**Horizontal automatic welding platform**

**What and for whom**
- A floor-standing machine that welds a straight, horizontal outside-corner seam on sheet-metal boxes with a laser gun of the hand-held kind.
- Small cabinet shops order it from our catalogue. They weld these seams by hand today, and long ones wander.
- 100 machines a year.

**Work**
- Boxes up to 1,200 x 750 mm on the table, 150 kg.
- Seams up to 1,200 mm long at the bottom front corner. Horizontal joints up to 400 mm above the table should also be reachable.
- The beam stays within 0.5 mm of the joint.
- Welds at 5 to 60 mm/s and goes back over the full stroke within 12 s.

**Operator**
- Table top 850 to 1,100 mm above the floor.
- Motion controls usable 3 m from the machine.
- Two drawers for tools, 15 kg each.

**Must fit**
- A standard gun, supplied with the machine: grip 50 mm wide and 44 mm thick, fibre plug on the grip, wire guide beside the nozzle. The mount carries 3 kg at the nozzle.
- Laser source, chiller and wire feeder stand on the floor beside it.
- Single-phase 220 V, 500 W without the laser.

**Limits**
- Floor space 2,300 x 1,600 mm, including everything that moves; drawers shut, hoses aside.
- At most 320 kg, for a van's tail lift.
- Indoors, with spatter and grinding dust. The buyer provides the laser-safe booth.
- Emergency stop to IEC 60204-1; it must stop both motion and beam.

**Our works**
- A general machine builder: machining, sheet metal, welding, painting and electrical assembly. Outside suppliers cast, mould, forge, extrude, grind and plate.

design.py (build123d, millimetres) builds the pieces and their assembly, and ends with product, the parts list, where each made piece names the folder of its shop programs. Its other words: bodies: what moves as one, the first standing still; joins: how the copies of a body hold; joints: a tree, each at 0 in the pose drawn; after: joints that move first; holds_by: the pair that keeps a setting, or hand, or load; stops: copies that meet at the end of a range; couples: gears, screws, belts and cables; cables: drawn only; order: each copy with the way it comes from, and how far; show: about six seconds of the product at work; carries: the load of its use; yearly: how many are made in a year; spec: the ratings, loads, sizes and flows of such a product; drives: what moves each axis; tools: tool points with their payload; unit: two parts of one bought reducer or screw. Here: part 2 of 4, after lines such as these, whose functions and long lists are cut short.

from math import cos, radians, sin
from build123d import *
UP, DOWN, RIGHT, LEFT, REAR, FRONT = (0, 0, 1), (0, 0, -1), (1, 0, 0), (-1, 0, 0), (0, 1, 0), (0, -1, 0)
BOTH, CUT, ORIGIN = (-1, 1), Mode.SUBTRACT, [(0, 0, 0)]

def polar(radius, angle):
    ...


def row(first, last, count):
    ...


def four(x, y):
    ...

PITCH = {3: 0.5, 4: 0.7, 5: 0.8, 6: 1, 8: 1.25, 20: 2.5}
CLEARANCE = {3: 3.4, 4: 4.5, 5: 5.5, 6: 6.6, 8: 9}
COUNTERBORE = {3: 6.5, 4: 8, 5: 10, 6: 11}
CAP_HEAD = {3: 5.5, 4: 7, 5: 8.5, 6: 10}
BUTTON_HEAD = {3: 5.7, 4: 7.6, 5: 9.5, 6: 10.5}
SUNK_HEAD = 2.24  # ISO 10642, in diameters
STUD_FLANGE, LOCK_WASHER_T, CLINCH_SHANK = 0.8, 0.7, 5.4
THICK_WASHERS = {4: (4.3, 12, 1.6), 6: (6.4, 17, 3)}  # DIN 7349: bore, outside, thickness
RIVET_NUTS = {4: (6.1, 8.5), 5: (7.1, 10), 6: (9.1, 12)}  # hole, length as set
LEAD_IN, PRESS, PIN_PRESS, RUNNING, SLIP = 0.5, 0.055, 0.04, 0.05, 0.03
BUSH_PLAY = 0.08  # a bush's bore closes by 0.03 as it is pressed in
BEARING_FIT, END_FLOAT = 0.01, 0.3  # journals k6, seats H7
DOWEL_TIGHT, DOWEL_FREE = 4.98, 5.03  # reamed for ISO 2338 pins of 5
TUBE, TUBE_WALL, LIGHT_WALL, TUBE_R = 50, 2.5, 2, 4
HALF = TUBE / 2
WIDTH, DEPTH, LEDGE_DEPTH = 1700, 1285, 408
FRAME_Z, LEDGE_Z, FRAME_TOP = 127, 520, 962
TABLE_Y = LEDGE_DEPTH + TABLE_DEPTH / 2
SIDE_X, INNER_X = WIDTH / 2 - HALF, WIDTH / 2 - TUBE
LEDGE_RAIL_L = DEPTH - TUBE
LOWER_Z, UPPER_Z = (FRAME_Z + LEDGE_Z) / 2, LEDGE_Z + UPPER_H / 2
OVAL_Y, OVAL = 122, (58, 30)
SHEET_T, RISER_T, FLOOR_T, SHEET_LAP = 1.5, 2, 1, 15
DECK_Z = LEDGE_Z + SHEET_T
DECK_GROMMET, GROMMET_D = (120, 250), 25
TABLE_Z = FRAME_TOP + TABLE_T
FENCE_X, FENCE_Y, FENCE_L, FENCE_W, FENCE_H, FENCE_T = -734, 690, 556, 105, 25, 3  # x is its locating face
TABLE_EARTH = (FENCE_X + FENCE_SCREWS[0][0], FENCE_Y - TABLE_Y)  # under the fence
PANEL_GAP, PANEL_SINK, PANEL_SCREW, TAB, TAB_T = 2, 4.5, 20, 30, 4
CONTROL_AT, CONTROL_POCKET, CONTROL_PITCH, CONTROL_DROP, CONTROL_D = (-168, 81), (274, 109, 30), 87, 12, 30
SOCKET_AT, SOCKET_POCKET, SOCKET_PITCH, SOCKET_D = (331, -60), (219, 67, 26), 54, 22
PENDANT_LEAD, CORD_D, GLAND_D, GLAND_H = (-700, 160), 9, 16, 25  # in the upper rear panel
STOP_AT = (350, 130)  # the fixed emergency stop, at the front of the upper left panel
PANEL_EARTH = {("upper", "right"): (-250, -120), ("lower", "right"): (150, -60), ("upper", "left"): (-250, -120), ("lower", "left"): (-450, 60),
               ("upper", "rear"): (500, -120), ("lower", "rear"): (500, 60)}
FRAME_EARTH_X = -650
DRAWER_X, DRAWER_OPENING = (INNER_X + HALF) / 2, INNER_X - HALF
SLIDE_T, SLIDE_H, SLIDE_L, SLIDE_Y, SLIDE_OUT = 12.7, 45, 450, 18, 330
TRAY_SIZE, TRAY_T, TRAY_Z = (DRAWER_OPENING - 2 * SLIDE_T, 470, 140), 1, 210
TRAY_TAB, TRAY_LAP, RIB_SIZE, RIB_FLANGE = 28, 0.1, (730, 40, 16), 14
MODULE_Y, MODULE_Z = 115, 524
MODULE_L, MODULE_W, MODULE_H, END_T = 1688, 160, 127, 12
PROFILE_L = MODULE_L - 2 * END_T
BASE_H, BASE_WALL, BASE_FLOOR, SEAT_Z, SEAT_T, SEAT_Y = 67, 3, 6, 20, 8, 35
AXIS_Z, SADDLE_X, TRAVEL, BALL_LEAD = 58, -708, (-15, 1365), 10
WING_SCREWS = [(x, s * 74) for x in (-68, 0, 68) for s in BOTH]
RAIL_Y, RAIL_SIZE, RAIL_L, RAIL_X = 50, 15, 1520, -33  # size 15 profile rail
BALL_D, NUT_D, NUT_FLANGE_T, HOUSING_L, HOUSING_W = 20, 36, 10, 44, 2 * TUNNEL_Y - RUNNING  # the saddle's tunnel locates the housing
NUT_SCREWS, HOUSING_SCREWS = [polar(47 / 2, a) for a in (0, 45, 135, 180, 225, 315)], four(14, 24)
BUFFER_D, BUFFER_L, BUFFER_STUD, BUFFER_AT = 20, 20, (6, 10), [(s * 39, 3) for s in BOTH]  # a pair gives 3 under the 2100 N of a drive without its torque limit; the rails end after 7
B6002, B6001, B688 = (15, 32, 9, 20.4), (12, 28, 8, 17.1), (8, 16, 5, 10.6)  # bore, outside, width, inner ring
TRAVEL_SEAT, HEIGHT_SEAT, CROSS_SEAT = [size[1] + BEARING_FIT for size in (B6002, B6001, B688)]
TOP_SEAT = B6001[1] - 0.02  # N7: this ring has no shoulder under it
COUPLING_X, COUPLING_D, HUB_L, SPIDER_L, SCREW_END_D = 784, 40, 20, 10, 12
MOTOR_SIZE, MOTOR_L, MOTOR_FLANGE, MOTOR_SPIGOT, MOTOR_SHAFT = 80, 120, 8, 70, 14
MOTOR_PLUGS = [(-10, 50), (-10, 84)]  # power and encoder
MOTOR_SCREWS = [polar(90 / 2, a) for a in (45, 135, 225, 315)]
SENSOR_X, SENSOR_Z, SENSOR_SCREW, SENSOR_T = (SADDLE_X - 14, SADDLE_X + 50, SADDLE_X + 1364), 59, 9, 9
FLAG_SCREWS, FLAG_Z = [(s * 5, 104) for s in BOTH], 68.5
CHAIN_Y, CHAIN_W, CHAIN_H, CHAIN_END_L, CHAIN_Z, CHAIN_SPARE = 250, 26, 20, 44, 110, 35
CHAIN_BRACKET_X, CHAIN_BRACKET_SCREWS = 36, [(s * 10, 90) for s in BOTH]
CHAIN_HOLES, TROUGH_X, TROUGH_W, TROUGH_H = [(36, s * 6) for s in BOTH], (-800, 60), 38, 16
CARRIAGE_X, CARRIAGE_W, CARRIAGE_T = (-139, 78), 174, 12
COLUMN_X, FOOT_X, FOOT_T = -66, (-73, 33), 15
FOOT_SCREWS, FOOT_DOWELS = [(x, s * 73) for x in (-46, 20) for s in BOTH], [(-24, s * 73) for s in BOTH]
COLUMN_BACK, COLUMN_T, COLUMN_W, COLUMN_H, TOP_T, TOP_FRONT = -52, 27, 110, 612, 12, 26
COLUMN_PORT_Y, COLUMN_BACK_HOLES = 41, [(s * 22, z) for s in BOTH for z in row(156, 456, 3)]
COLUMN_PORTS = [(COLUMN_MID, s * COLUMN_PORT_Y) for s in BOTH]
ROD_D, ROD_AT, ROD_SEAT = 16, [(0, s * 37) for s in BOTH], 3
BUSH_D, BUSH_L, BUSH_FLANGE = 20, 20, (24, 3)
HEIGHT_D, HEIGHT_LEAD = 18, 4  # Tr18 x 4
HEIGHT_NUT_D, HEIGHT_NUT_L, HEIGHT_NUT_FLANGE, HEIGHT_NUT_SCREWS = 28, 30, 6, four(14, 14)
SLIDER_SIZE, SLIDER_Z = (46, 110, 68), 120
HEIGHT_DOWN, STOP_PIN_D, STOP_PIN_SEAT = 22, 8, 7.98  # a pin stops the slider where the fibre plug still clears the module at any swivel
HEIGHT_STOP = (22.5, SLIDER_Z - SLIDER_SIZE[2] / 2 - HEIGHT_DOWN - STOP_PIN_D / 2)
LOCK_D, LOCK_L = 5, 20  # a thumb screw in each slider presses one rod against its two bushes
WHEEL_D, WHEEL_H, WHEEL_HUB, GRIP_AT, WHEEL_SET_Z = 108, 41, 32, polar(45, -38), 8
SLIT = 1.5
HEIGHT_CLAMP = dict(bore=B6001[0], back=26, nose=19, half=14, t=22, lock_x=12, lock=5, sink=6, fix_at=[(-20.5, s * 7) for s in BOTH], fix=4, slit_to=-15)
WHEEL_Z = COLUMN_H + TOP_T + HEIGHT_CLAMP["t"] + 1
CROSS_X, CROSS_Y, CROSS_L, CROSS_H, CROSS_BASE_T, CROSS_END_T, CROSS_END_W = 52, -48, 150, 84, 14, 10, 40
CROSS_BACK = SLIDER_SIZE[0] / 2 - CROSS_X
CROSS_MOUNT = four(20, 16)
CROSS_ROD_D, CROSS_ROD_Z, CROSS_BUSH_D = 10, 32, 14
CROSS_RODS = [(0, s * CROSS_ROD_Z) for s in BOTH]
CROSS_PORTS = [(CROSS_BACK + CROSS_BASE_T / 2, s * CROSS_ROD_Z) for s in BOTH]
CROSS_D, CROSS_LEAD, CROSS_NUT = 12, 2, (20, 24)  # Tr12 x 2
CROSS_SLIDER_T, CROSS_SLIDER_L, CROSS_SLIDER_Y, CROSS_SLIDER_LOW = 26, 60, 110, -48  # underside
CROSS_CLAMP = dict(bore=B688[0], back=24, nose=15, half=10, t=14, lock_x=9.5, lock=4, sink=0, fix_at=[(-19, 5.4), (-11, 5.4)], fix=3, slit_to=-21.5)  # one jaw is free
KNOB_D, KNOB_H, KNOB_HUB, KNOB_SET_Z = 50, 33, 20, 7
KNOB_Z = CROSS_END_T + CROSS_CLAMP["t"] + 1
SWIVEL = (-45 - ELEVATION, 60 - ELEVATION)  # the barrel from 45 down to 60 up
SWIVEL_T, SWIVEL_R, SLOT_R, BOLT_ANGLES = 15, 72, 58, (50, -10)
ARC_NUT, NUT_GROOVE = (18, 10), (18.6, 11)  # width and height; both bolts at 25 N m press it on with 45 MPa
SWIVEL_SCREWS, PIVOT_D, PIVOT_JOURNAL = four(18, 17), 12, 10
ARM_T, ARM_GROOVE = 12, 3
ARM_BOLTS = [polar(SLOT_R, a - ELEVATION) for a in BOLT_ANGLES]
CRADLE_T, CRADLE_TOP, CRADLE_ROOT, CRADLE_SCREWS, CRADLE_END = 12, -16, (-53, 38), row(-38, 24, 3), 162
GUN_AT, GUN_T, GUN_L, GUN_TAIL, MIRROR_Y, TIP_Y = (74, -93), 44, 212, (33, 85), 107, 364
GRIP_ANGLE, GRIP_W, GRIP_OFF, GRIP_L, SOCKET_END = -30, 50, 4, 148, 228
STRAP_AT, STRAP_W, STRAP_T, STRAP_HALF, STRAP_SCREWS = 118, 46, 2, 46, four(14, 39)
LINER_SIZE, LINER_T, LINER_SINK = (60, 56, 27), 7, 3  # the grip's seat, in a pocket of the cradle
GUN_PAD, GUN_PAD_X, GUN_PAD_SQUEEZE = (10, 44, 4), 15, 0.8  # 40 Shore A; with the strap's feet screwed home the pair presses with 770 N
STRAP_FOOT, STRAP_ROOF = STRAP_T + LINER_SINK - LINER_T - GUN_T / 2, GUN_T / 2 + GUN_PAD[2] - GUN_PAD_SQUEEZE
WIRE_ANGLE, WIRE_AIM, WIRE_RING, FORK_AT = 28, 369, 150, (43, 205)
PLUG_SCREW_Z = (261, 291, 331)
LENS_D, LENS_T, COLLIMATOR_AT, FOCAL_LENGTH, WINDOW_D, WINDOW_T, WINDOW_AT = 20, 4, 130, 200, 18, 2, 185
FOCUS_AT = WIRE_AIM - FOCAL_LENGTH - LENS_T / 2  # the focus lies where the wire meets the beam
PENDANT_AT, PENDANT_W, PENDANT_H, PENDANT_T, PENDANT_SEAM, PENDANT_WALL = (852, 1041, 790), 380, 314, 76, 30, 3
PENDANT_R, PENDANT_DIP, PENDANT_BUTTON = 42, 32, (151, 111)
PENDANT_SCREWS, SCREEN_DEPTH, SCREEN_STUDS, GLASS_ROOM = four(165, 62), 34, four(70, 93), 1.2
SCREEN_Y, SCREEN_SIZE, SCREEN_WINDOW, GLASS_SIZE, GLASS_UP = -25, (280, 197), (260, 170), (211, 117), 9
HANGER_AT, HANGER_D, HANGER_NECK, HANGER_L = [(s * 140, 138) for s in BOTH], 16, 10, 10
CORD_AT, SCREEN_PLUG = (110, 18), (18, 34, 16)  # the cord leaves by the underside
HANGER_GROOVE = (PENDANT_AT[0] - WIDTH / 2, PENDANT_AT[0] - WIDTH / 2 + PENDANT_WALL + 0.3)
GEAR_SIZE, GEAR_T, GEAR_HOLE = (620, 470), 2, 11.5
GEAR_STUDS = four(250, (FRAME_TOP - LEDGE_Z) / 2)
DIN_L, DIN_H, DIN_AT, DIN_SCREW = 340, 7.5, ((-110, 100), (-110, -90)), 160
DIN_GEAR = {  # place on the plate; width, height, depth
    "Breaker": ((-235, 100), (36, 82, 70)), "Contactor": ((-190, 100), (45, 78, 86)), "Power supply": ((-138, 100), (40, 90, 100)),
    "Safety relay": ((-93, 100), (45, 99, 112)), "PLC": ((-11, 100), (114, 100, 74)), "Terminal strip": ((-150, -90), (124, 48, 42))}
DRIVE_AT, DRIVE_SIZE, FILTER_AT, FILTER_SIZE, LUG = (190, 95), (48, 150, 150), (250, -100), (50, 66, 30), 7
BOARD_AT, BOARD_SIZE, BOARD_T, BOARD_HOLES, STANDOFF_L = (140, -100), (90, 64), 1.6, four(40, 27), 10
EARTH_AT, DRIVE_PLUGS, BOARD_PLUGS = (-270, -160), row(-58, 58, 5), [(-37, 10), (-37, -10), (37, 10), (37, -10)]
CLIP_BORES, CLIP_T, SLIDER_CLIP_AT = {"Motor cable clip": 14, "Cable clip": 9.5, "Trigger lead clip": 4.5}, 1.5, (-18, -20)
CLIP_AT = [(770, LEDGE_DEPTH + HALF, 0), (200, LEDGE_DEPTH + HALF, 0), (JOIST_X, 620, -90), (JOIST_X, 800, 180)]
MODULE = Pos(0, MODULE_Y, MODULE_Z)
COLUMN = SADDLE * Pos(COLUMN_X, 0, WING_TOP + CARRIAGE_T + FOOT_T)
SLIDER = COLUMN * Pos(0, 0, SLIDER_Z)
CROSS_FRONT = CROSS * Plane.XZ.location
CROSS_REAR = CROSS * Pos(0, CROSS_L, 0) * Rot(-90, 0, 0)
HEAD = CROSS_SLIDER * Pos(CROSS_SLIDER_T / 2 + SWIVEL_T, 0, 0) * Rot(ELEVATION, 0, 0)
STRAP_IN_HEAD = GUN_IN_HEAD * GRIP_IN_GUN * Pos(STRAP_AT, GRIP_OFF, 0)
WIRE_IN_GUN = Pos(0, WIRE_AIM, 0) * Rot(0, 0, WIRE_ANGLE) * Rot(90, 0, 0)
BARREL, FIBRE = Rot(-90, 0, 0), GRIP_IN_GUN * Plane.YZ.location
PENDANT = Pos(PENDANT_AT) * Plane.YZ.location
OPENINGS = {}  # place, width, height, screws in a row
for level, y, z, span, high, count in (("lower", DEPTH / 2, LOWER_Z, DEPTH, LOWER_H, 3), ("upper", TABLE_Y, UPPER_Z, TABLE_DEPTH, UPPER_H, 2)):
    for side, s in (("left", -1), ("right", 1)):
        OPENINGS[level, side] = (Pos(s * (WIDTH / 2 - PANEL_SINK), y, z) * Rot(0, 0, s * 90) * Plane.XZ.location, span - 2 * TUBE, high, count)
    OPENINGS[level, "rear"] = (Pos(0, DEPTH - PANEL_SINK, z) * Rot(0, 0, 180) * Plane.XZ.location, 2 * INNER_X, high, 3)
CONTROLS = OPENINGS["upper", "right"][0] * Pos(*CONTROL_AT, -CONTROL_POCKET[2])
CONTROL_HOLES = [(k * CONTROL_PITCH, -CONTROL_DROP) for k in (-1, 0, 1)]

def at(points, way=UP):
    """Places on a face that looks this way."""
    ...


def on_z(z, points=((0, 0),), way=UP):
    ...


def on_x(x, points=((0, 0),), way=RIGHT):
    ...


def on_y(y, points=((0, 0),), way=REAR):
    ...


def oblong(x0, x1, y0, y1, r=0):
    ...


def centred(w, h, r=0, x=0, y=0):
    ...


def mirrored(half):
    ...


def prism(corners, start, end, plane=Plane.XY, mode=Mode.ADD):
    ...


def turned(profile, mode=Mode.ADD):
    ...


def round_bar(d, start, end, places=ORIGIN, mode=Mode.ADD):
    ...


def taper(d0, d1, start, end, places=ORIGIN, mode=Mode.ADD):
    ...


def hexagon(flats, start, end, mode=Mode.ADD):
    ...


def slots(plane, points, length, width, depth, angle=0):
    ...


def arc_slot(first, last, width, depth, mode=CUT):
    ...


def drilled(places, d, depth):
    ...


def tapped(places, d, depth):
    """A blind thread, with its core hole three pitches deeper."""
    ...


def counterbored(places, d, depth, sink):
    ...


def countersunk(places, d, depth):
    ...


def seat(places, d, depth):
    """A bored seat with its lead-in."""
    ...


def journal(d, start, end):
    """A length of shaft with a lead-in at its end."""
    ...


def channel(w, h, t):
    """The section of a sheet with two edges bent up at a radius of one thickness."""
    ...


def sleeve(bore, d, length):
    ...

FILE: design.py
def make_ball_nut():
    with BuildPart() as nut:
        round_bar(58, 0, NUT_FLANGE_T)
        prism(centred(60, 44), 0, NUT_FLANGE_T, mode=Mode.INTERSECT)
        round_bar(NUT_D - 0.03, -HOUSING_L, 0)
        drilled(on_z(NUT_FLANGE_T), BALL_D + 0.1, HOUSING_L + NUT_FLANGE_T)
        drilled(on_z(NUT_FLANGE_T, NUT_SCREWS), CLEARANCE[6], NUT_FLANGE_T)
    return nut.part


def make_circlip():
    with BuildPart() as clip:
        round_bar(19, 0, 1)
        drilled(on_z(1), 14.3, 1)
        prism(oblong(0, 10, -1.5, 1.5), 0, 1, mode=CUT)
    return clip.part


def make_locknut():
    with BuildPart() as nut:
        hexagon(22, 1, 8)
        round_bar(BALL_D, 0, 1)
        drilled(on_z(8), B6002[0], 8)
    return nut.part


def jaws(angles, start, mode=Mode.ADD):
    for a in angles:
        prism([polar(9, a - 15), polar(COUPLING_D / 2, a - 15), polar(COUPLING_D / 2 + 2, a), polar(COUPLING_D / 2, a + 15), polar(9, a + 15)], start, start + SPIDER_L, mode=mode)


def make_coupling_hub(bore):
    with BuildPart() as hub:
        round_bar(COUPLING_D + 6, 0, HUB_L)
        jaws((0, 120, 240), HUB_L)
        round_bar(COUPLING_D - 0.5, 0, HUB_L + SPIDER_L - 1, mode=Mode.INTERSECT)
        drilled(on_z(HUB_L), bore, HUB_L)
        prism(oblong(-COUPLING_D, 0, -0.75, 0.75), 0, HUB_L, mode=CUT)
        screw = on_y(0, [(-13, HUB_L / 2)])
        round_bar(9, 6, COUPLING_D, screw, CUT)
        round_bar(5, -3, 6, screw)
        round_bar(CAP_HEAD[5], 6, 10, screw)
    return hub.part


def make_coupling_spider():
    with BuildPart() as spider:
        round_bar(COUPLING_D - 1, 0, SPIDER_L)
        jaws(range(0, 360, 60), 0, CUT)
        drilled(on_z(SPIDER_L), 15, SPIDER_L)
    return spider.part


def make_servo_motor():
    a, b = MOTOR_SIZE / 2, MOTOR_SIZE / 2 - 15
    with BuildPart() as motor:
        prism(centred(MOTOR_SIZE, MOTOR_SIZE, 6), 0, MOTOR_FLANGE)
        prism(mirrored([(b - 2, -a), (b, 2 - a), (b, -b, 5), (a - 2, -b), (a, 2 - b), (a, b - 2), (a - 2, b), (b, b, 5), (b, a - 2), (b - 2, a)]), MOTOR_FLANGE, MOTOR_L)
        for z in (20, 96):  # seams of the end shield and the encoder's cover
            for x, y in ((a, 0), (-a, 0), (0, a), (0, -a)):
                prism(centred(1 if x else MOTOR_SIZE, 1 if y else MOTOR_SIZE, 0, x, y), z, z + 0.6, mode=CUT)
        round_bar(MOTOR_SPIGOT - 0.03, -3, 0)
        round_bar(16, 0, 12, on_x(a, MOTOR_PLUGS))
        drilled(on_z(MOTOR_FLANGE, MOTOR_SCREWS), CLEARANCE[6], MOTOR_FLANGE)
        round_bar(MOTOR_SHAFT + 0.1, -3, 90, mode=CUT)
        round_bar(37, 24, 76, mode=CUT)
    return motor.part


def make_servo_shaft():
    with BuildPart() as shaft:
        round_bar(MOTOR_SHAFT, -30, 89.9)
        round_bar(36, 24.1, 75.9)
    return shaft.part


def make_buffer():
    with BuildPart() as buffer:
        turned([(0, 0), (BUFFER_D / 2, 0), (BUFFER_D / 2, BUFFER_L, 2), (0, BUFFER_L)])
        round_bar(BUFFER_STUD[0], -BUFFER_STUD[1], 0)
    return buffer.part


def make_sensor():
    with BuildPart() as sensor:
        prism(centred(28, 16, 1.5), 0, SENSOR_T)
        drilled(on_z(SENSOR_T, [(s * SENSOR_SCREW, 0) for s in BOTH]), CLEARANCE[3], SENSOR_T)
    return sensor.part


def make_sensor_flag():
    t, top = SHEET_T, FLAG_SCREWS[0][1] + 6 - FLAG_Z
    with BuildPart() as flag:
        prism([(0, top), (0, 0, 2 * t), (12, 0), (12, t), (t, t, t), (t, top)], -11, 11, Plane.YZ)
        drilled(on_y(t, [(x, z - FLAG_Z) for x, z in FLAG_SCREWS]), CLEARANCE[3], t)
    return flag.part


def make_chain_bracket():
    t, y = RISER_T, CHAIN_Y - MODULE_Y - MODULE_W / 2
    with BuildPart() as bracket:
        prism([(0, -28), (0, t, 2 * t), (y + 15, t), (y + 15, 0), (t, 0, t), (t, -28)], -18, 18, Plane.YZ)
        drilled(on_y(t, [(x, z - CHAIN_Z) for x, z in CHAIN_BRACKET_SCREWS]), CLEARANCE[4], t)
        drilled(on_z(t, [(0, y + j) for _, j in CHAIN_HOLES]), CLEARANCE[4], t)
    return bracket.part


def make_chain_trough():
    with BuildPart() as trough:
        prism(channel(TROUGH_W, TROUGH_H, SHEET_T), *TROUGH_X, Plane.YZ)
        drilled(on_z(SHEET_T, CHAIN_HOLES), CLEARANCE[4], SHEET_T)
    return trough.part


def make_chain_end():
    with BuildPart() as end:
        prism(oblong(-CHAIN_W / 2, CHAIN_W / 2, 0, CHAIN_H, 1), 0, 22, Plane.YZ)
        prism(oblong(2 - CHAIN_W / 2, CHAIN_W / 2 - 2, 2, CHAIN_H - 2), 0, 22, Plane.YZ, CUT)
        prism(oblong(20, CHAIN_END_L, 1 - CHAIN_W / 2, CHAIN_W / 2 - 1), 0, 2)
        drilled(on_z(2, CHAIN_HOLES), CLEARANCE[4], 2)
    return end.part


def make_grommet():
    r = GROMMET_D / 2
    with BuildPart() as grommet:
        turned([(r - 2.5, -2), (r + 2, -2, 1), (r + 2, 0), (r, 0), (r, SHEET_T), (r + 2, SHEET_T), (r + 2, SHEET_T + 2, 1), (r - 2.5, SHEET_T + 2)])
    return grommet.part


def clip_eye(name):
    """Where the cable lies, from the clip's screw; it runs along y."""
    return CLIP_BORES[name] / 2 + 9, CLIP_BORES[name] / 2 + CLIP_T


def make_cable_clip(name, hole):
    eye = on_y(6, [clip_eye(name)])
    with BuildPart() as clip:
        prism(oblong(-6, clip_eye(name)[0] + 1, -6, 6), 0, CLIP_T)
        round_bar(CLIP_BORES[name] + 2.6, -12, 0, eye)
        drilled(eye, CLIP_BORES[name] + 0.1, 12)
        drilled(on_z(CLIP_T), hole, CLIP_T)
    return clip.part


def make_cord_grip():
    with BuildPart() as grip:
        turned([(0, -10), (GLAND_D / 2, -10), (GLAND_D / 2, 6), (10, 6), (10, GLAND_H - 5, 3), (7, GLAND_H), (0, GLAND_H)])
        hexagon(19, 0, 4)
        drilled(on_z(GLAND_H), CORD_D, GLAND_H + 10)
    return grip.part


def make_oval_grommet():  # in the rail's inner wall
    with BuildPart() as grommet:
        for lip, start, end in ((4, -2, 0), (0, 0, TUBE_WALL), (4, TUBE_WALL, TUBE_WALL + 2)):
            with BuildSketch(Plane.XY.offset(start)):
                SlotOverall(OVAL[0] + lip, OVAL[1] + lip)
            extrude(amount=end - start)
        slots(Plane.XY.offset(TUBE_WALL + 2), [(0, 0)], OVAL[0] - 12, OVAL[1] - 12, TUBE_WALL + 4)
    return grommet.part


# ======== Column
def make_carriage_plate():
    with BuildPart() as plate:
        prism(oblong(*CARRIAGE_X, -CARRIAGE_W / 2, CARRIAGE_W / 2, 1), 0, CARRIAGE_T)
        counterbored(on_z(CARRIAGE_T, WING_SCREWS), 5, CARRIAGE_T, 5.5)
        drilled(on_z(CARRIAGE_T, [(COLUMN_X + x, y) for x, y in FOOT_SCREWS]), 6, CARRIAGE_T)
        seat(on_z(CARRIAGE_T, [(COLUMN_X + x, y) for x, y in FOOT_DOWELS]), DOWEL_TIGHT, CARRIAGE_T)
    return plate.part


def make_foot_plate():
    with BuildPart() as plate:
        prism(oblong(*FOOT_X, -CARRIAGE_W / 2, CARRIAGE_W / 2, 1), -FOOT_T, 0)
        counterbored(on_z(0, FOOT_SCREWS), 6, FOOT_T, 6.5)
        seat(on_z(-FOOT_T, FOOT_DOWELS, DOWN), DOWEL_FREE, FOOT_T)
        counterbored(on_z(-FOOT_T, COLUMN_PORTS + ROD_AT, DOWN), 6, FOOT_T, 6.5)
        seat(on_z(0, ROD_AT), ROD_D + SLIP, ROD_SEAT)
        seat(on_z(0), HEIGHT_SEAT, B6001[2])  # 6001 bearing
        drilled(on_z(0), 22, FOOT_T)
    return plate.part


def make_top_plate():
    with BuildPart() as plate:
        prism(oblong(COLUMN_BACK, TOP_FRONT, -COLUMN_W / 2, COLUMN_W / 2, 1), 0, TOP_T)
        counterbored(on_z(TOP_T, COLUMN_PORTS + ROD_AT), 6, TOP_T, 6)
        seat(on_z(0, ROD_AT, DOWN), ROD_D + SLIP, ROD_SEAT)
        seat(on_z(0, way=DOWN), TOP_SEAT, B6001[2] + END_FLOAT)  # 6001 bearing
        drilled(on_z(TOP_T), 22, TOP_T)
        drilled(on_z(TOP_T, HEIGHT_CLAMP["fix_at"]), HEIGHT_CLAMP["fix"], TOP_T)
    return plate.part


def make_column():
    a, b = COLUMN_T / 2, COLUMN_W / 2
    with BuildPart() as column:
        prism(centred(COLUMN_T, COLUMN_W, 1.5), 0, COLUMN_H)
        for s in BOTH:
            prism(mirrored([(4, s * b), (4, s * (b - 2.5)), (7, s * (b - 2.5), 0.5), (7, s * (b - 7), 1)]), 0, COLUMN_H, mode=CUT)
            for y in (13, 30):
                prism(centred(3, 5, 0.5, a, s * y), 0, COLUMN_H, mode=CUT)
        for y in (-23, 0, 23):  # voids
            prism(centred(COLUMN_T - 8, 20, 2, 0, y), 0, COLUMN_H, mode=CUT)
        for x, y in four(8, COLUMN_PORT_Y):
            prism(centred(4, 9, 1.5, x, y), 0, COLUMN_H, mode=CUT)
        ports = [(0, s * COLUMN_PORT_Y) for s in BOTH]
        drilled(on_z(COLUMN_H, ports), 6 - PITCH[6], COLUMN_H)
        drilled(on_z(COLUMN_H, ports) + on_z(0, ports, DOWN), 6, 18)
        drilled(on_x(-a, COLUMN_BACK_HOLES, LEFT), CLEARANCE[6], 4)
        seat(on_x(a, [HEIGHT_STOP]), STOP_PIN_SEAT, COLUMN_T)
    return column.part


def guide_rod(d, length, screw, depth):
    with BuildPart() as rod:
        round_bar(d, -ROD_SEAT, length + ROD_SEAT)
        chamfer(rod.edges().filter_by(GeomType.CIRCLE), LEAD_IN)
        tapped(on_z(length + ROD_SEAT) + on_z(-ROD_SEAT, way=DOWN), screw, depth)
    return rod.part


def make_height_rod():
    return guide_rod(ROD_D, COLUMN_H, 6, 19)


def make_height_bush():
    (flange, t), r, bore = BUSH_FLANGE, (BUSH_D + PRESS) / 2, (ROD_D + BUSH_PLAY) / 2
    with BuildPart() as bush:
        turned([(bore, LEAD_IN - t), (bore + LEAD_IN, -t), (flange / 2, -t), (flange / 2, 0), (r, 0), (r, BUSH_L - LEAD_IN), (r - LEAD_IN, BUSH_L),
                (bore + 0.3, BUSH_L), (bore, BUSH_L - 0.3)])
    return bush.part


def make_height_slider():
    w, l, h = SLIDER_SIZE
    with BuildPart() as slider:
        prism(centred(w, l, 1), -h / 2, h / 2)
        seat(on_z(h / 2, ROD_AT) + on_z(-h / 2, ROD_AT, DOWN), BUSH_D, h)
        drilled(on_z(h / 2), HEIGHT_D + 3, h)
        seat(on_z(-h / 2, way=DOWN), HEIGHT_NUT_D, HEIGHT_NUT_L + 1)
        tapped(on_z(-h / 2, HEIGHT_NUT_SCREWS, DOWN), 4, 12)
        tapped(on_x(w / 2, CROSS_MOUNT), 5, 10)
        tapped(on_y(l / 2, [SLIDER_CLIP_AT]), 4, 8)
        drilled(on_y(l / 2), LOCK_D, l / 2 - ROD_AT[1][1])
    return slider.part


def make_rod_lock():  # z = 0 is its brass pad
    with BuildPart() as screw:
        turned([(0, 0), (1.8, 0), (1.8, 1), (LOCK_D / 2, 1), (LOCK_D / 2, LOCK_L), (5, LOCK_L), (5, LOCK_L + 6), (8, LOCK_L + 6), (8, LOCK_L + 14), (0, LOCK_L + 14)])
        drilled(on_z(LOCK_L + 14, [polar(8.3, 30 * k + 15) for k in range(12)]), 1.6, 8)
    return screw.part


def make_height_screw():
    d, top, crest, root = B6001[0], WHEEL_Z + 18, HEIGHT_D / 2, (HEIGHT_D - HEIGHT_LEAD - 0.5) / 2
    tooth = ((root, 0.15), (crest, 0.32), (crest, 0.68), (root, 0.85))
    with BuildPart() as screw:
        turned([(0, 0), (root, 0), *[(r, z + part * HEIGHT_LEAD) for z in range(2, COLUMN_H - 2, HEIGHT_LEAD) for r, part in tooth], (root, COLUMN_H), (0, COLUMN_H)])
        journal(d + BEARING_FIT, 0, -B6001[2])
        journal(d + BEARING_FIT, COLUMN_H, COLUMN_H + B6001[2])
        journal(d - 0.04, COLUMN_H + B6001[2], top)
        prism(oblong(-d, d, d / 2 - 1, d), WHEEL_Z + 2, top, mode=CUT)  # flat for the set screw
    return screw.part


def make_height_nut():
    with BuildPart() as nut:
        prism(centred(38, 38, 5), -HEIGHT_NUT_FLANGE, 0)
        round_bar(HEIGHT_NUT_D - RUNNING, 0, HEIGHT_NUT_L)
        drilled(on_z(HEIGHT_NUT_L), HEIGHT_D + 0.5, HEIGHT_NUT_L + HEIGHT_NUT_FLANGE)
        drilled(on_z(0, HEIGHT_NUT_SCREWS), CLEARANCE[4], HEIGHT_NUT_FLANGE)
    return nut.part


def shaft_clamp(bore, back, nose, half, t, lock_x, lock, sink, fix_at, fix, slit_to):
    """A slit block; the screw across the slit draws it shut on the shaft."""
    with BuildPart() as clamp:
        prism(oblong(-back, nose, -half, half, 1), 0, t)
        seat(on_z(t), bore, t)
        counterbored(on_z(t, fix_at), fix, t, fix + 1)
        head = on_y(-half, [(lock_x, t / 2)], FRONT)
        drilled(head, lock, 2 * half)
        drilled(head, CLEARANCE[lock], half)
        if sink:
            drilled(head, COUNTERBORE[lock], sink)
        prism(oblong(slit_to, nose, -SLIT / 2, SLIT / 2), 0, t, mode=CUT)
    return clamp.part


def make_height_clamp():
    return shaft_clamp(**HEIGHT_CLAMP)


def make_handwheel():
    r, hub, bore = WHEEL_D / 2, WHEEL_HUB / 2, B6001[0] / 2
    with BuildPart() as wheel:
        turned([(bore, 0), (hub, 0), (hub, 15), (r - 17, 27), (r - 16, 24), (r, 24, 4), (r, WHEEL_H, 5), (r - 19, WHEEL_H, 4), (r - 21, 31), (hub - 2, 21), (bore, 21)])
        drilled(on_z(WHEEL_H, [polar(25, a) for a in (20, 140, 260)]), 14, WHEEL_H)
        drilled(on_y(hub, [(0, WHEEL_SET_Z)]), 5, hub)
        grip = on_z(WHEEL_H, [GRIP_AT])
        round_bar(14, -3, 4, grip)
        taper(13, 17, 4, 34, grip)
        round_bar(17, 34, 44, grip)
        taper(17, 14, 44, 46, grip)
    return wheel.part


# ======== Stand-off slide
def make_cross_base():
    with BuildPart() as base:
        prism(oblong(0, CROSS_L, -CROSS_H / 2, CROSS_H / 2), CROSS_BACK, CROSS_BACK + CROSS_BASE_T, Plane.YZ)
        counterbored(on_x(CROSS_BACK + CROSS_BASE_T, [(y - CROSS_Y, z) for y, z in CROSS_MOUNT]), 5, CROSS_BASE_T, 6)
        tapped(on_y(0, CROSS_PORTS, FRONT) + on_y(CROSS_L, CROSS_PORTS), 4, 12)
    return base.part


def make_cross_end():
    with BuildPart() as plate:
        prism(oblong(CROSS_BACK, CROSS_BACK + CROSS_END_W, -CROSS_H / 2, CROSS_H / 2, 1), 0, CROSS_END_T)
        countersunk(on_z(CROSS_END_T, CROSS_PORTS + CROSS_RODS), 4, CROSS_END_T)
        seat(on_z(0, CROSS_RODS, DOWN), CROSS_ROD_D + SLIP, ROD_SEAT)
        seat(on_z(0, way=DOWN), CROSS_SEAT, B688[2] + END_FLOAT / 3)  # 688 bearing
        drilled(on_z(CROSS_END_T), 13, CROSS_END_T)
        drilled(on_z(CROSS_END_T, [(y, -x) for x, y in CROSS_CLAMP["fix_at"]]), CROSS_CLAMP["fix"], CROSS_END_T)
    return plate.part


def make_cross_rod():
    return guide_rod(CROSS_ROD_D, CROSS_L, 4, 15)


def make_cross_bush():
    return sleeve(CROSS_ROD_D + BUSH_PLAY, CROSS_BUSH_D + PRESS, BUSH_L)


def make_cross_slider():
    end = CROSS_SLIDER_L / 2
    with BuildPart() as slider:
        prism(oblong(-CROSS_SLIDER_T / 2, CROSS_SLIDER_T / 2, CROSS_SLIDER_LOW, CROSS_H / 2, 1), -end, end, Plane.XZ)
        seat(on_y(end, CROSS_RODS) + on_y(-end, CROSS_RODS, FRONT), CROSS_BUSH_D, CROSS_SLIDER_L)
        drilled(on_y(end), CROSS_D + 1, CROSS_SLIDER_L)
        seat(on_y(-end, way=FRONT), *CROSS_NUT)
        tapped(on_x(CROSS_SLIDER_T / 2, SWIVEL_SCREWS), 5, 13)
        drilled(on_z(CROSS_SLIDER_LOW, way=DOWN), LOCK_D, -CROSS_SLIDER_LOW - CROSS_ROD_Z)
    return slider.part


def make_cross_screw():
    d, top = B688[0], KNOB_Z + 16
    with BuildPart() as screw:
        round_bar(CROSS_D, 2 - CROSS_L, -2)
        round_bar(CROSS_D - CROSS_LEAD - 0.5, -CROSS_L, 0)
        journal(d + BEARING_FIT / 2, -CROSS_L, -CROSS_L - B688[2])
        journal(d + BEARING_FIT / 2, 0, B688[2])
        journal(d - 0.04, B688[2], top)
        prism(oblong(-d, d, d / 2 - 1, d), KNOB_Z + 2, top, mode=CUT)  # flat for the set screw
    return screw.part


def make_cross_nut():
    with BuildPart() as nut:
        round_bar(CROSS_NUT[0] + PRESS, -CROSS_NUT[1], 0)
        chamfer(nut.edges().sort_by(Axis.Z)[0], LEAD_IN)
        drilled(on_z(0), CROSS_D, CROSS_NUT[1])
    return nut.part


def make_cross_clamp():
    return shaft_clamp(**CROSS_CLAMP)


def make_knob():
    with BuildPart() as knob:
        prism([(*polar(KNOB_D / 2 + 2, 30 * k), 5) if k % 2 == 0 else (*polar(KNOB_D / 2 - 4, 30 * k), 18) for k in range(12)], KNOB_H - 15, KNOB_H)
        round_bar(KNOB_HUB, 0, KNOB_H - 15)
        drilled(on_z(KNOB_H), 22, 0.5)
        drilled(on_z(0, way=DOWN), B688[0], 18)
        drilled(on_y(KNOB_HUB / 2, [(0, KNOB_SET_Z)]), 4, KNOB_HUB / 2)
    return knob.part


def make_thumb_screw():
    with BuildPart() as screw:
        round_bar(4, -20, 0)
        round_bar(8, 0, 4)
        round_bar(12, 4, 12)
        drilled(on_z(12, [polar(6.3, 30 * k) for k in range(12)]), 1.6, 8)
    return screw.part


# ======== Swivel and gun
def make_swivel_plate():
    top, bottom = polar(SWIVEL_R, 112), polar(SWIVEL_R, -122)
    shoulder, nose, chin = Vector(top[0], 19), Vector(-59, -7), Vector(-59, -30)
    first, last = min(BOLT_ANGLES) + SWIVEL[0], max(BOLT_ANGLES) + SWIVEL[1]
    with BuildPart() as plate:
        with BuildSketch() as shape:
            with BuildLine():
                ThreePointArc(bottom, (SWIVEL_R, 0), top)
                Polyline(top, shoulder, nose, chin, (bottom[0], -40), bottom)
            make_face()
            fillet(shape.vertices(), 8)
        extrude(amount=SWIVEL_T)
        arc_slot(first + 0.3, last - 0.3, 8.6, SWIVEL_T)
        arc_slot(first - 1, last + 1, *NUT_GROOVE)
        counterbored(on_z(SWIVEL_T, SWIVEL_SCREWS), 5, SWIVEL_T, 6)
        seat(on_z(SWIVEL_T), PIVOT_D, SWIVEL_T)
        for a, b in ((shoulder, nose), (nose, chin)):  # spare threads in the front edge
            tapped(at([a + (b - a) * 0.35 + Vector(0, 0, SWIVEL_T / 2)], (b - a).cross(Vector(UP))), 5, 8)
    return plate.part


def make_swivel_nut():  # one curved nut for both bolts
    with BuildPart() as nut:
        arc_slot(min(BOLT_ANGLES), max(BOLT_ANGLES), *ARC_NUT, Mode.ADD)
        drilled(on_z(ARC_NUT[1], [polar(SLOT_R, a) for a in BOLT_ANGLES]), 8, ARC_NUT[1])
    return nut.part

def make_pivot_pin():  # its thick end is shut in between slider and arm
    tight, free, shoulder, top = (PIVOT_D + PIN_PRESS) / 2, (PIVOT_JOURNAL - RUNNING) / 2, SWIVEL_T - 0.5, SWIVEL_T + ARM_T
    with BuildPart() as pin:
        turned([(0, 0), (tight, 0), (tight, shoulder - LEAD_IN), (tight - LEAD_IN, shoulder), (free, shoulder), (free, top - 1), (free - 1, top), (0, top)])
    return pin.part


def make_swivel_arm():
    with BuildPart() as arm:
        prism([(-56, -8, 6), (-56, -35, 6), (-5, -74, 12), (54, -48, 10), (76, 29, 12), (-8, 18, 12)], 0, ARM_T)
        prism(oblong(-2 * SLOT_R, 2 * SLOT_R, CRADLE_TOP - CRADLE_T - RUNNING, CRADLE_TOP + RUNNING), ARM_T - ARM_GROOVE, ARM_T, mode=CUT)
        seat(on_z(0, way=DOWN), PIVOT_JOURNAL, ARM_T)
        drilled(on_z(ARM_T, ARM_BOLTS), 8.4, ARM_T)
        countersunk(on_z(0, [(x, CRADLE_TOP - CRADLE_T / 2) for x in CRADLE_SCREWS], DOWN), 5, ARM_T)
    return arm.part


def make_cradle():
    def under_strap(x, y):
        return tuple((STRAP_IN_HEAD * Pos(x, y)).position)[:2]

    root, end, top = ARM_T - ARM_GROOVE, CRADLE_END - STRAP_AT, CRADLE_TOP
    with BuildPart() as cradle:
        prism([(root, CRADLE_ROOT[0]), (*under_strap(-42, -STRAP_HALF), 15), (*under_strap(end, -STRAP_HALF), 6), (*under_strap(end, STRAP_HALF), 6),
               (*under_strap(-55, STRAP_HALF), 15), (root, CRADLE_ROOT[1])], top - CRADLE_T, top)
        drilled(on_z(top, [under_strap(*p) for p in STRAP_SCREWS]), 4, CRADLE_T)
        prism([(*under_strap(x, y), r) for x, y, r in centred(LINER_SIZE[0] + 0.1, LINER_SIZE[1] + 0.1, 3.2)], top - LINER_SINK, top, mode=CUT)
        tapped(on_x(root, [(y, top - CRADLE_T / 2) for y in CRADLE_SCREWS], LEFT), 5, 13)
    return cradle.part


def make_gun_strap():
    t, w, h = STRAP_T, LINER_SIZE[1] / 2 + 0.4, STRAP_ROOF
    with BuildPart() as strap:
        prism(mirrored([(w, h, t), (w, STRAP_FOOT - t, 2 * t), (STRAP_HALF, STRAP_FOOT - t), (STRAP_HALF, STRAP_FOOT), (w + t, STRAP_FOOT, t), (w + t, h + t, 2 * t)]),
              -STRAP_W / 2, STRAP_W / 2, Plane.YZ)
        drilled(on_z(STRAP_FOOT, STRAP_SCREWS), CLEARANCE[4], t)
    return strap.part


def make_liner():  # keys the gun's grip and insulates it from the frame
    l, w, h = LINER_SIZE
    half = (GRIP_W + RUNNING) / 2
    with BuildPart() as liner:
        prism(centred(l, w), 0, h)
        chamfer(liner.edges().filter_by(Axis.Z), 2)
        chamfer(liner.edges().group_by(Axis.Z)[0], LEAD_IN)
        prism(oblong(-l, l, -half, half), LINER_T, h, mode=CUT)
    return liner.part


def make_gun_pad():  # as cut, before it is squeezed
    with BuildPart() as pad:
        prism(centred(*GUN_PAD[:2], 1), 0, GUN_PAD[2])
    return pad.part


def make_gun_body():
    a, (tail_x, tail_y) = GUN_T / 2, GUN_TAIL
    with BuildPart() as body:
        prism([(-a, 0, 1), (tail_x, 0, 1), (tail_x, tail_y), (a, tail_y), (a, GUN_L, 1), (-a, GUN_L, 4)], -a, a)
        rear, front = GRIP_OFF - GRIP_W / 2, GRIP_OFF + GRIP_W / 2
        prism([(rear, -a, 9), (front, -a, 2), (front, a, 2), (rear, a, 9)], 0, GRIP_L, Plane(FIBRE))
        prism(oblong(10, front, -a, a, 2), GRIP_L, GRIP_L + 24, Plane(FIBRE))  # gas, water and signal ports
        prism(oblong(front - 1, front + 5, -10, 14, 2), 50, 70, Plane(FIBRE))  # trigger
        for d, start, end in ((38, GRIP_L, 186), (35, 186, 189), (42, 189, 214)):  # QBH socket
            round_bar(d, start, end, [FIBRE])
        taper(42, 34, 214, SOCKET_END, [FIBRE])
        round_bar(25, GUN_L, GUN_L + 22, [BARREL])
        taper(25, 18, GUN_L + 22, GUN_L + 30, [BARREL])
        for z in (6, -12):  # fork of the wire bracket
            prism(oblong(a - 1, FORK_AT[0] + 7, FORK_AT[1] - 7, FORK_AT[1] + 7, 3), z, z + 6)
        round_bar(5, -14, 13, on_z(0, [FORK_AT]))
        round_bar(5, 0, 6, on_z(a, [(-8, 186)]))  # screw of the window's drawer
        round_bar(10, 6, 11, on_z(a, [(-8, 186)]))
        drilled(on_z(a, [(x, 152 + y) for x, y in four(14, 13)] + [(12, 194)]), 6, 1.5)
        drilled(on_y(0, [(-15, -15), (26, 15)], FRONT), 6, 1.5)
        drilled([FIBRE * Pos(24, s * 12, GRIP_L + 24) for s in BOTH], 5, 8)
        for d, start, end in ((24, 20, 70), (15, 70, GUN_L), (22, MIRROR_Y - 14, MIRROR_Y + 14), (LENS_D, FOCUS_AT, FOCUS_AT + LENS_T),
                              (WINDOW_D, WINDOW_AT, WINDOW_AT + WINDOW_T), (12, GUN_L, GUN_L + 30)):  # beam path
            round_bar(d, start, end, [BARREL], CUT)
        for d, start, end in ((17, 0, 190), (LENS_D, COLLIMATOR_AT, COLLIMATOR_AT + LENS_T), (20, 190, SOCKET_END), (24, 200, 204)):
            round_bar(d, start, end, [FIBRE], CUT)
    return body.part


def make_wobble_mirror():  # the mirror on its motor
    with BuildPart() as mirror_motor:
        round_bar(24, 20, 70, [BARREL])
        round_bar(3, 70, MIRROR_Y - 1, [BARREL])
        with Locations(Pos(0, MIRROR_Y, 0) * Rot(0, 0, (90 + GRIP_ANGLE) / 2)):
            Box(1.5, 18, 12)
    return mirror_motor.part


def make_glass(d, t):
    with BuildPart() as glass:
        round_bar(d, 0, t)
    return glass.part


def make_nozzle_tube():
    with BuildPart() as nozzle:
        turned([(4, GUN_L), (6, GUN_L), (6, 282), (10, 286), (10, 332), (8, 335), (5, 335), (5, 325), (4, 325)])
        round_bar(5, 9, 14, on_x(0, [(0, 291)], LEFT))
    return nozzle.part


def make_nozzle_tip():
    with BuildPart() as tip:
        turned([(3.5, 327), (5, 327), (5, 335), (6.5, 335), (6.5, 341), (3.5, TIP_Y, 1), (2, TIP_Y)])
    return tip.part


def make_fibre_plug():
    with BuildPart() as plug:
        turned([(0, 190), (10, 190), (10, 200), (12, 200), (12, 204), (10, 204), (10, SOCKET_END), (15.5, SOCKET_END), (15.5, 236),
                (11.5, 244), (11.5, 337, 1), (9, 337), (9, 449, 1), (4, 449), (4, 400), (0, 400)])
        for a in range(0, 360, 90):  # set screws of the sleeve
            drilled(at([(*polar(11.5, a), z) for z in PLUG_SCREW_Z], (*polar(1, a), 0)), 2.5, 1.5)
    return plug.part


def make_wire_link():
    with BuildPart() as link:
        x, y, _ = (WIRE_IN_GUN * Pos(0, 0, WIRE_RING)).position
        with BuildSketch(Plane.XY.offset(-6)):
            SlotCenterPoint(((x + FORK_AT[0]) / 2, (y + FORK_AT[1]) / 2), FORK_AT, 11)
        extrude(amount=12)
        round_bar(22, WIRE_RING - 8, WIRE_RING + 10, [WIRE_IN_GUN])
        round_bar(12, WIRE_RING - 8, WIRE_RING + 10, [WIRE_IN_GUN], CUT)
        drilled(on_z(6, [FORK_AT]), 5, 12)
    return link.part


def make_wire_guide():
    with BuildPart() as guide:
        taper(10, 17, 103, 110)
        hexagon(18, 110, 123)
        round_bar(12, 123, 210)
        hexagon(20, WIRE_RING + 10, WIRE_RING + 19)
        hexagon(17, 171, 202)
        round_bar(18, 205, 220)
        taper(18, 12, 220, 231)
        drilled(on_z(231), 7, 20)
        drilled(on_z(231), 2, 130)
        drilled(on_z(103, way=DOWN), 5, 12)
    return guide.part


def make_wire_tube():
    with BuildPart() as pipe:
        turned(oblong(1, 2.5, 32, 113))
    return pipe.part


def make_wire_tip():
    with BuildPart() as tip:
        turned([(1, 15), (2, 15), (3.7, 24), (3.7, 39), (2.5, 39), (2.5, 31), (1, 31)])
    return tip.part


# ======== Pendant and controls
def pendant_shape(inset):
    w, h, r = PENDANT_W / 2 - inset, PENDANT_H / 2 - inset, PENDANT_R - inset
    return mirrored([(w, -h, r), (w, h, r), (116 + inset / 2, h, 28 - inset), (84 + inset / 2, h - PENDANT_DIP, 24 + inset)])


def make_pendant_back():
    low, high = PENDANT_H / 2 - PENDANT_DIP, PENDANT_H / 2 + 12
    with BuildPart() as shell:
        prism(pendant_shape(0), 0, PENDANT_SEAM)
        fillet(shell.edges().group_by(Axis.Z)[0], 8)
        prism(mirrored([(72, high, 24), (108, low), (88, low), (64, high - 15, 14)]), 9, PENDANT_SEAM - 1)  # carrying handle
        prism(pendant_shape(PENDANT_WALL + 1), PENDANT_WALL, PENDANT_SEAM, mode=CUT)
        round_bar(14, PENDANT_WALL, PENDANT_SEAM, on_z(0, PENDANT_SCREWS))
        counterbored(on_z(0, PENDANT_SCREWS, DOWN), 4, PENDANT_SEAM, PENDANT_SEAM - 4)
        round_bar(20, WIDTH / 2 - PANEL_SINK + SHEET_T - PENDANT_AT[0], 0, on_z(0, [(x, -120) for x, _ in HANGER_AT]))  # feet
        slots(Plane.XY.offset(PENDANT_WALL), [(x, y - 7) for x, y in HANGER_AT], HANGER_NECK + 14, HANGER_NECK + 0.4, PENDANT_WALL, 90)
        drilled(on_z(PENDANT_WALL, [(x, y - 14) for x, y in HANGER_AT]), HANGER_D + 2, PENDANT_WALL)
        drilled(on_y(-PENDANT_H / 2, [CORD_AT], FRONT), GLAND_D + 0.3, PENDANT_WALL + 1)
    return shell.part


def make_pendant_front():
    inner = PENDANT_T - PENDANT_WALL
    with BuildPart() as shell:
        prism(pendant_shape(0), PENDANT_SEAM, PENDANT_T)
        fillet(shell.edges().group_by(Axis.Z)[-1], 8)
        chamfer(shell.edges().group_by(Axis.Z)[0], 0.8)
        prism(pendant_shape(PENDANT_WALL + 1), PENDANT_SEAM, inner, mode=CUT)
        round_bar(10, PENDANT_SEAM, inner, on_z(0, PENDANT_SCREWS))
        drilled(on_z(PENDANT_SEAM, PENDANT_SCREWS, DOWN), 4, 12)
        prism(centred(*SCREEN_WINDOW, 2, y=SCREEN_Y), inner, PENDANT_T, mode=CUT)
        drilled(on_z(PENDANT_T, [(s * PENDANT_BUTTON[0], PENDANT_BUTTON[1]) for s in BOTH]), CONTROL_D + 0.5, PENDANT_WALL)
        drilled(on_z(PENDANT_T, [(x, y + SCREEN_Y) for x, y in SCREEN_STUDS]), CLEARANCE[4], PENDANT_WALL)
        prism(centred(211, 27, 4, y=96), PENDANT_T - 1, PENDANT_T, mode=CUT)  # recesses for name plate and key strips
        for s in BOTH:
            prism(centred(34, 184, 4, s * 163, SCREEN_Y), PENDANT_T - 1, PENDANT_T, mode=CUT)
            for y in (-131, -111, 71, 91):  # vents
                prism(centred(20, 6, 0, s * PENDANT_W / 2, y), PENDANT_SEAM + 2, PENDANT_SEAM + 30, mode=CUT)
    return shell.part


def make_touchscreen():
    with BuildPart() as screen:
        prism(centred(*SCREEN_SIZE, 3), 0, 3)
        prism(centred(SCREEN_WINDOW[0] - 0.4, SCREEN_WINDOW[1] - 0.4, 3), -SCREEN_DEPTH, 0)
        round_bar(4, -10, 0, on_z(0, SCREEN_STUDS))
        prism(centred(*[side + 2 * GLASS_ROOM for side in GLASS_SIZE], y=GLASS_UP), 1.5, 3, mode=CUT)
        prism(centred(12, 3, 1, 126, GLASS_UP), 2, 3, mode=CUT)  # window of the power lamp
        prism(centred(*SCREEN_PLUG[:2], 2, CORD_AT[0]), -SCREEN_DEPTH - SCREEN_PLUG[2], -SCREEN_DEPTH)  # the cord's angled plug
    return screen.part


def make_screen_glass():
    with BuildPart() as glass:
        prism(centred(*GLASS_SIZE, y=GLASS_UP), 1.5, 2.5)
    return glass.part


def make_pedal():
    with BuildPart() as pedal:
        prism([(-50, 0), (50, 0), (50, 34, 5), (-50, 16, 5)], -40, 40, Plane.YZ)
    return pedal.part


def make_pedal_plug():
    with BuildPart() as plug:
        turned([(0, 0), (6, 0), (12, 14), (12, 40), (8.3, 40), (8.3, 48), (0, 48)])
    return plug.part


def make_switch_body():
    with BuildPart() as body:
        turned([(0, -42), (12, -42), (12, -16), (CONTROL_D / 2, -16), (CONTROL_D / 2, 0), (19.5, 0), (19.5, 11, 2), (16, 11), (16, 6), (0, 6)])
    return body.part


def make_button_cap():
    with BuildPart() as cap:
        turned([(0, 6), (15.8, 6), (15.8, 14, 2), (0, 14)])
    return cap.part


def make_selector_knob():
    with BuildPart() as knob:
        round_bar(31.6, 6, 13)
        prism(centred(10, 31, 3), 13, 32)
    return knob.part


def make_mushroom():
    with BuildPart() as head:
        turned([(0, 6), (15.8, 6), (15.8, 12), (21, 12), (21, 27), (26, 28), (26, 38, 4), (0, 40)])
    return head.part


def make_socket(poles, earthed=False):
    with BuildPart() as socket:
        turned([(0, -26), (8, -26), (8, -14), (SOCKET_D / 2, -14), (SOCKET_D / 2, 0), (12.5, 0), (12.5, 1.5), (8.5, 1.5), (8.5, -9), (0, -9)])
        round_bar(2, -9, -2, on_z(0, [polar(4, 360 * k / poles) for k in range(poles)]))
        if earthed:  # the earth pin makes first and breaks last
            round_bar(2, -2, 1, on_z(0, [polar(4, 0)]))
        prism(oblong(-1, 1, 7, 9), -9, 0)  # key
    return socket.part


def make_ring_nut(d):
    with BuildPart() as nut:
        hexagon(d + 6 if d == CONTROL_D else d + 5, -5, 0)
        drilled(on_z(0), d, 5)
    return nut.part


def make_hanger():
    r, neck, (collar, head) = HANGER_D / 2, HANGER_NECK / 2, HANGER_GROOVE
    with BuildPart() as hanger:
        turned([(0, 0), (r, 0), (r, collar), (neck, collar), (neck, head), (r, head), (r, HANGER_L - 1), (r - 1, HANGER_L), (0, HANGER_L)])
        drilled(on_z(HANGER_L), CLEARANCE[5], HANGER_L)
    return hanger.part


# ======== Control gear
def lug_holes(centre, size):
    return [(centre[0], centre[1] + s * (size[1] / 2 + LUG)) for s in BOTH]


DIN_SCREWS = [(x + s * DIN_SCREW, y) for x, y in DIN_AT for s in BOTH]
LUG_SCREWS = lug_holes(DRIVE_AT, DRIVE_SIZE) + lug_holes(FILTER_AT, FILTER_SIZE)
STANDOFFS = [(BOARD_AT[0] + x, BOARD_AT[1] + y) for x, y in BOARD_HOLES]


def make_gear_plate():
    with BuildPart() as plate:
        prism(centred(*GEAR_SIZE, 5), -GEAR_T, 0)
        drilled(on_z(0, GEAR_STUDS), GEAR_HOLE, GEAR_T)  # 2 of float each way for the weldment
        drilled(on_z(0, DIN_SCREWS + LUG_SCREWS), CLINCH_SHANK, GEAR_T)
        drilled(on_z(0, STANDOFFS), 4.2, GEAR_T)
        drilled(on_z(0, [EARTH_AT]), 6, GEAR_T)
    return plate.part


def make_din_rail():  # EN 60715, 35 x 7.5
    with BuildPart() as rail:
        prism(mirrored([(13.5, 0), (13.5, DIN_H - 1), (17.5, DIN_H - 1), (17.5, DIN_H), (12.5, DIN_H), (12.5, 1)]), -DIN_L / 2, DIN_L / 2, Plane.YZ)
        drilled(on_z(1, [(s * DIN_SCREW, 0) for s in BOTH]), CLEARANCE[4], 1)
    return rail.part


def make_din_unit(name):
    """A case with a row of terminals on each shoulder and a foot that clips over the rail."""
    w, h, d = DIN_GEAR[name][1]
    with BuildPart() as unit:
        prism(mirrored([(17.55, DIN_H), (17.55, DIN_H - 1.05), (17, DIN_H - 1.05), (18.5, 3), (h / 2, 3), (h / 2, d - 16), (h / 2 - 14, d - 16), (h / 2 - 14, d, 2)]), -w / 2, w / 2, Plane.YZ)
        drilled(on_z(d - 16, [(x, s * (h / 2 - 7)) for s in BOTH for x in row(6 - w / 2, w / 2 - 6, max(2, round(w / 12)))]), 5, 3)
    return unit.part


def lugged_case(size):
    w, h, d = size
    prism(centred(w, h + 4 * LUG, 3), 0, 2)
    prism(centred(w, h, 2), 2, d)
    drilled(on_z(2, lug_holes((0, 0), size)), CLEARANCE[4], 2)


def make_servo_drive():
    w, h, d = DRIVE_SIZE
    with BuildPart() as drive:
        lugged_case(DRIVE_SIZE)
        for z in row(14, d - 40, 9):  # heat sink
            prism(centred(20, h, 0, w / 2), z, z + 7, mode=CUT)
        for y in DRIVE_PLUGS:  # plugs for motor, encoder, mains, control and safe torque off
            prism(centred(14, 22, 2, 0, y), d, d + 12)
    return drive.part


def make_mains_filter():
    with BuildPart() as case:
        lugged_case(FILTER_SIZE)
    return case.part


def make_relay_board():
    with BuildPart() as board:
        prism(centred(*BOARD_SIZE), 0, BOARD_T)
        drilled(on_z(BOARD_T, BOARD_HOLES), 3.2, BOARD_T)
    return board.part


# ======== Standard parts
NUTS = {4: (7, 3.2), 6: (10, 5.2), 8: (13, 6.8), 20: (30, 18)}  # across flats, height
WASHER_T = 1.6


def make_standard(name):
    kind, size = name.split()
    d, length = [*map(int, size.lstrip("M").split("x")), 0][:2]
    with BuildPart() as part:
        if kind in ("ISO4762", "ISO7380", "ISO10642", "ISO4017", "ISO4026"):
            round_bar(d, -length, 0)
        if kind == "ISO4762":
            round_bar(CAP_HEAD[d], 0, d)
            hexagon(max(d - 1, 2.5), 0.45 * d, d, CUT)
        elif kind == "ISO7380":
            turned([(0, 0), (BUTTON_HEAD[d] / 2, 0), (BUTTON_HEAD[d] / 2, 0.1 * d), (0.7 * d, 0.38 * d), (0.4 * d, 0.55 * d), (0, 0.55 * d)])
            hexagon(0.62 * d, 0.2 * d, d, CUT)
        elif kind == "ISO10642":
            taper(d, SUNK_HEAD * d, -(SUNK_HEAD - 1) * d / 2, 0)
            hexagon(0.62 * d, -0.44 * d, 0, CUT)
        elif kind == "ISO4017":
            hexagon(NUTS[d][0], 0, 5.3)
        elif kind == "ISO4026":
            hexagon(d / 2, -d / 2, 0, CUT)
        elif kind in ("ISO4032", "ISO10511"):
            hexagon(NUTS[d][0], 0, NUTS[d][1])
            if kind == "ISO10511":
                taper(6.6, 5.6, NUTS[d][1], 5)
            round_bar(d, 0, 2 * d, mode=CUT)
        elif kind == "ISO7089":
            turned(oblong(d / 2 + 0.2, d, 0, WASHER_T))
        elif kind == "CLINCH":
            turned([(d / 2, -0.9), (CLINCH_SHANK / 2, -0.9), (CLINCH_SHANK / 2, 0), (3.95, 0), (3.95, 2), (d / 2, 2)])
        elif kind == "STANDOFF":
            turned(oblong(d / 2, 2.1, 0, length))
        else:  # dowels and clinch studs
            round_bar(d, 0, length)
            if kind == "ISO2338":
                chamfer(part.edges().filter_by(GeomType.CIRCLE), LEAD_IN)
    return part.part


def make_rivet_nut(d):
    (hole, length), wall = RIVET_NUTS[d], TUBE_WALL
    r = hole / 2
    with BuildPart() as nut:
        turned([(d / 2 + 0.2, 0), (r + LEAD_IN, 0), (r, -LEAD_IN), (r, -wall), (r + 1, -wall), (r + 1, -wall - 1), (r, -wall - 1), (r, -length), (d / 2, -length),
                (d / 2, -wall - 1), (d / 2 + 0.2, -wall - 1)])
    return nut.part


def make_thick_washer(d):  # spans an oversize hole
    bore, outside, t = THICK_WASHERS[d]
    with BuildPart() as washer:
        turned(oblong(bore / 2, outside / 2, 0, t))
    return washer.part


def make_lock_washer():
    with BuildPart() as washer:
        turned(oblong(3.2, 5.5, 0, LOCK_WASHER_T))
        drilled(on_z(LOCK_WASHER_T, [polar(5.5, 45 * k + 20) for k in range(8)]), 2, LOCK_WASHER_T)
    return washer.part


def make_inner_ring(bearing):
    bore, _, width, split = bearing
    with BuildPart() as ring:
        turned(oblong(bore / 2, split / 2, 0, width))
    return ring.part


def make_outer_ring(bearing):
    _, outside, width, split = bearing
    with BuildPart() as ring:
        turned(oblong(split / 2 + RUNNING, outside / 2, 0, width))
        drilled(on_z(width) + on_z(0, way=DOWN), outside - 4, 0.3)
    return ring.part


# ======== Where each copy stands
def within(bases, places):
    return [base * place for base in (bases if isinstance(bases, list) else [bases]) for place in places]


def along(base, *heights):
    return [base * Pos(0, 0, z) for z in heights]


RING_Z = (FRAME_Z + HALF, LEDGE_Z - HALF)
TOP_Z, RISER_Y = FRAME_TOP - HALF, LEDGE_DEPTH + HALF
TABLE, FENCE = Pos(0, TABLE_Y, FRAME_TOP), Pos(FENCE_X, FENCE_Y, TABLE_Z)
TRAY_CORNER = 2 * TRAY_T + TRAY_LAP
SLIDES = [Pos(s * DRAWER_X + k * DRAWER_OPENING / 2, SLIDE_Y, LOWER_Z) * Rot(0, -k * 90, 0) for s in BOTH for k in BOTH]
END_PLATES = [MODULE * Rot(0, 0, turn) * Plane.YZ.offset(PROFILE_L / 2).location for turn in (180, 0)]
RAILS = [MODULE * Pos(RAIL_X, s * RAIL_Y, SEAT_Z) for s in BOTH]
SENSORS = [MODULE * Pos(x, MODULE_W / 2, SENSOR_Z) * Rot(-90, 0, 0) for x in SENSOR_X]
CHAIN_ENDS = [Pos(0, CHAIN_Y, DECK_Z + SHEET_T), Pos(SADDLE_X, CHAIN_Y, MODULE_Z + CHAIN_Z) * Rot(180, 0, 0)]
CROSS_ENDS = [CROSS_FRONT, CROSS_REAR]
HEIGHT_LOCK, CROSS_LOCK = COLUMN * Pos(0, 0, COLUMN_H + TOP_T), CROSS_FRONT * Pos(0, 0, CROSS_END_T) * Rot(0, 0, -90)
ARM, STRAP = HEAD * Plane.YZ.location, HEAD * STRAP_IN_HEAD
SCREEN = PENDANT * Pos(0, SCREEN_Y, PENDANT_T)
PANEL_SWITCHES = [CONTROLS * Pos(x, y, SHEET_T) for x, y in CONTROL_HOLES]
PENDANT_SWITCHES = [PENDANT * Pos(s * PENDANT_BUTTON[0], PENDANT_BUTTON[1], PENDANT_T) for s in BOTH]
BUTTONS = [PANEL_SWITCHES[0], PANEL_SWITCHES[2], PENDANT_SWITCHES[1]]
FIXED_STOP = OPENINGS["upper", "left"][0] * Pos(*STOP_AT, SHEET_T)
PANEL_EARTHS = [OPENINGS[key][0] * Pos(x, y) * Rot(180, 0, 0) for key, (x, y) in PANEL_EARTH.items()]
FRAME_EARTH, TABLE_LUG = on_y(DEPTH - TUBE, [(FRAME_EARTH_X, RING_Z[1])], FRONT)[0], TABLE * on_z(0, [TABLE_EARTH], DOWN)[0]
CORD_GRIPS = [PENDANT * Pos(CORD_AT[0], -PENDANT_H / 2, CORD_AT[1]) * Rot(90, 0, 0), OPENINGS["upper", "rear"][0] * Pos(*PENDANT_LEAD, SHEET_T)]
CLIPS = [Pos(x, y, LEDGE_Z - TUBE) * Rot(0, 0, turn) * Rot(0, 180, 0) for x, y, turn in CLIP_AT]
SLIDER_CLIP = SLIDER * Pos(SLIDER_CLIP_AT[0], SLIDER_SIZE[1] / 2, SLIDER_CLIP_AT[1]) * Rot(-90, 0, 0)
SLIDER_END, CROSS_SLIDER_END = SLIDER_SIZE[2] / 2, CROSS_SLIDER_L / 2

PLACES = {
    "Long rail": [Pos(0, y, z) * Rot(0, 0, turn) for z in RING_Z for y, turn in ((HALF, 0), (DEPTH - HALF, 180))][:3],
    "Side rail": [Pos(s * SIDE_X, DEPTH / 2, RING_Z[0]) * Rot(0, 0, s * 90) for s in BOTH],
    "Ledge rail": [Pos(-SIDE_X, LEDGE_RAIL_L / 2, RING_Z[1]) * Rot(0, 0, 90) * Rot(180, 0, 0)],
    "Cable rail": [Pos(SIDE_X, LEDGE_RAIL_L / 2, RING_Z[1]) * Rot(0, 0, 90)],
    "Table rail": [Pos(0, RISER_Y, TOP_Z), Pos(0, DEPTH - HALF, TOP_Z) * Rot(0, 0, 180)],
    "Table side rail": [Pos(-SIDE_X, TABLE_Y, TOP_Z) * Rot(0, 0, -90)],
    "Pendant rail": [Pos(SIDE_X, TABLE_Y, TOP_Z) * Rot(0, 0, 90)],
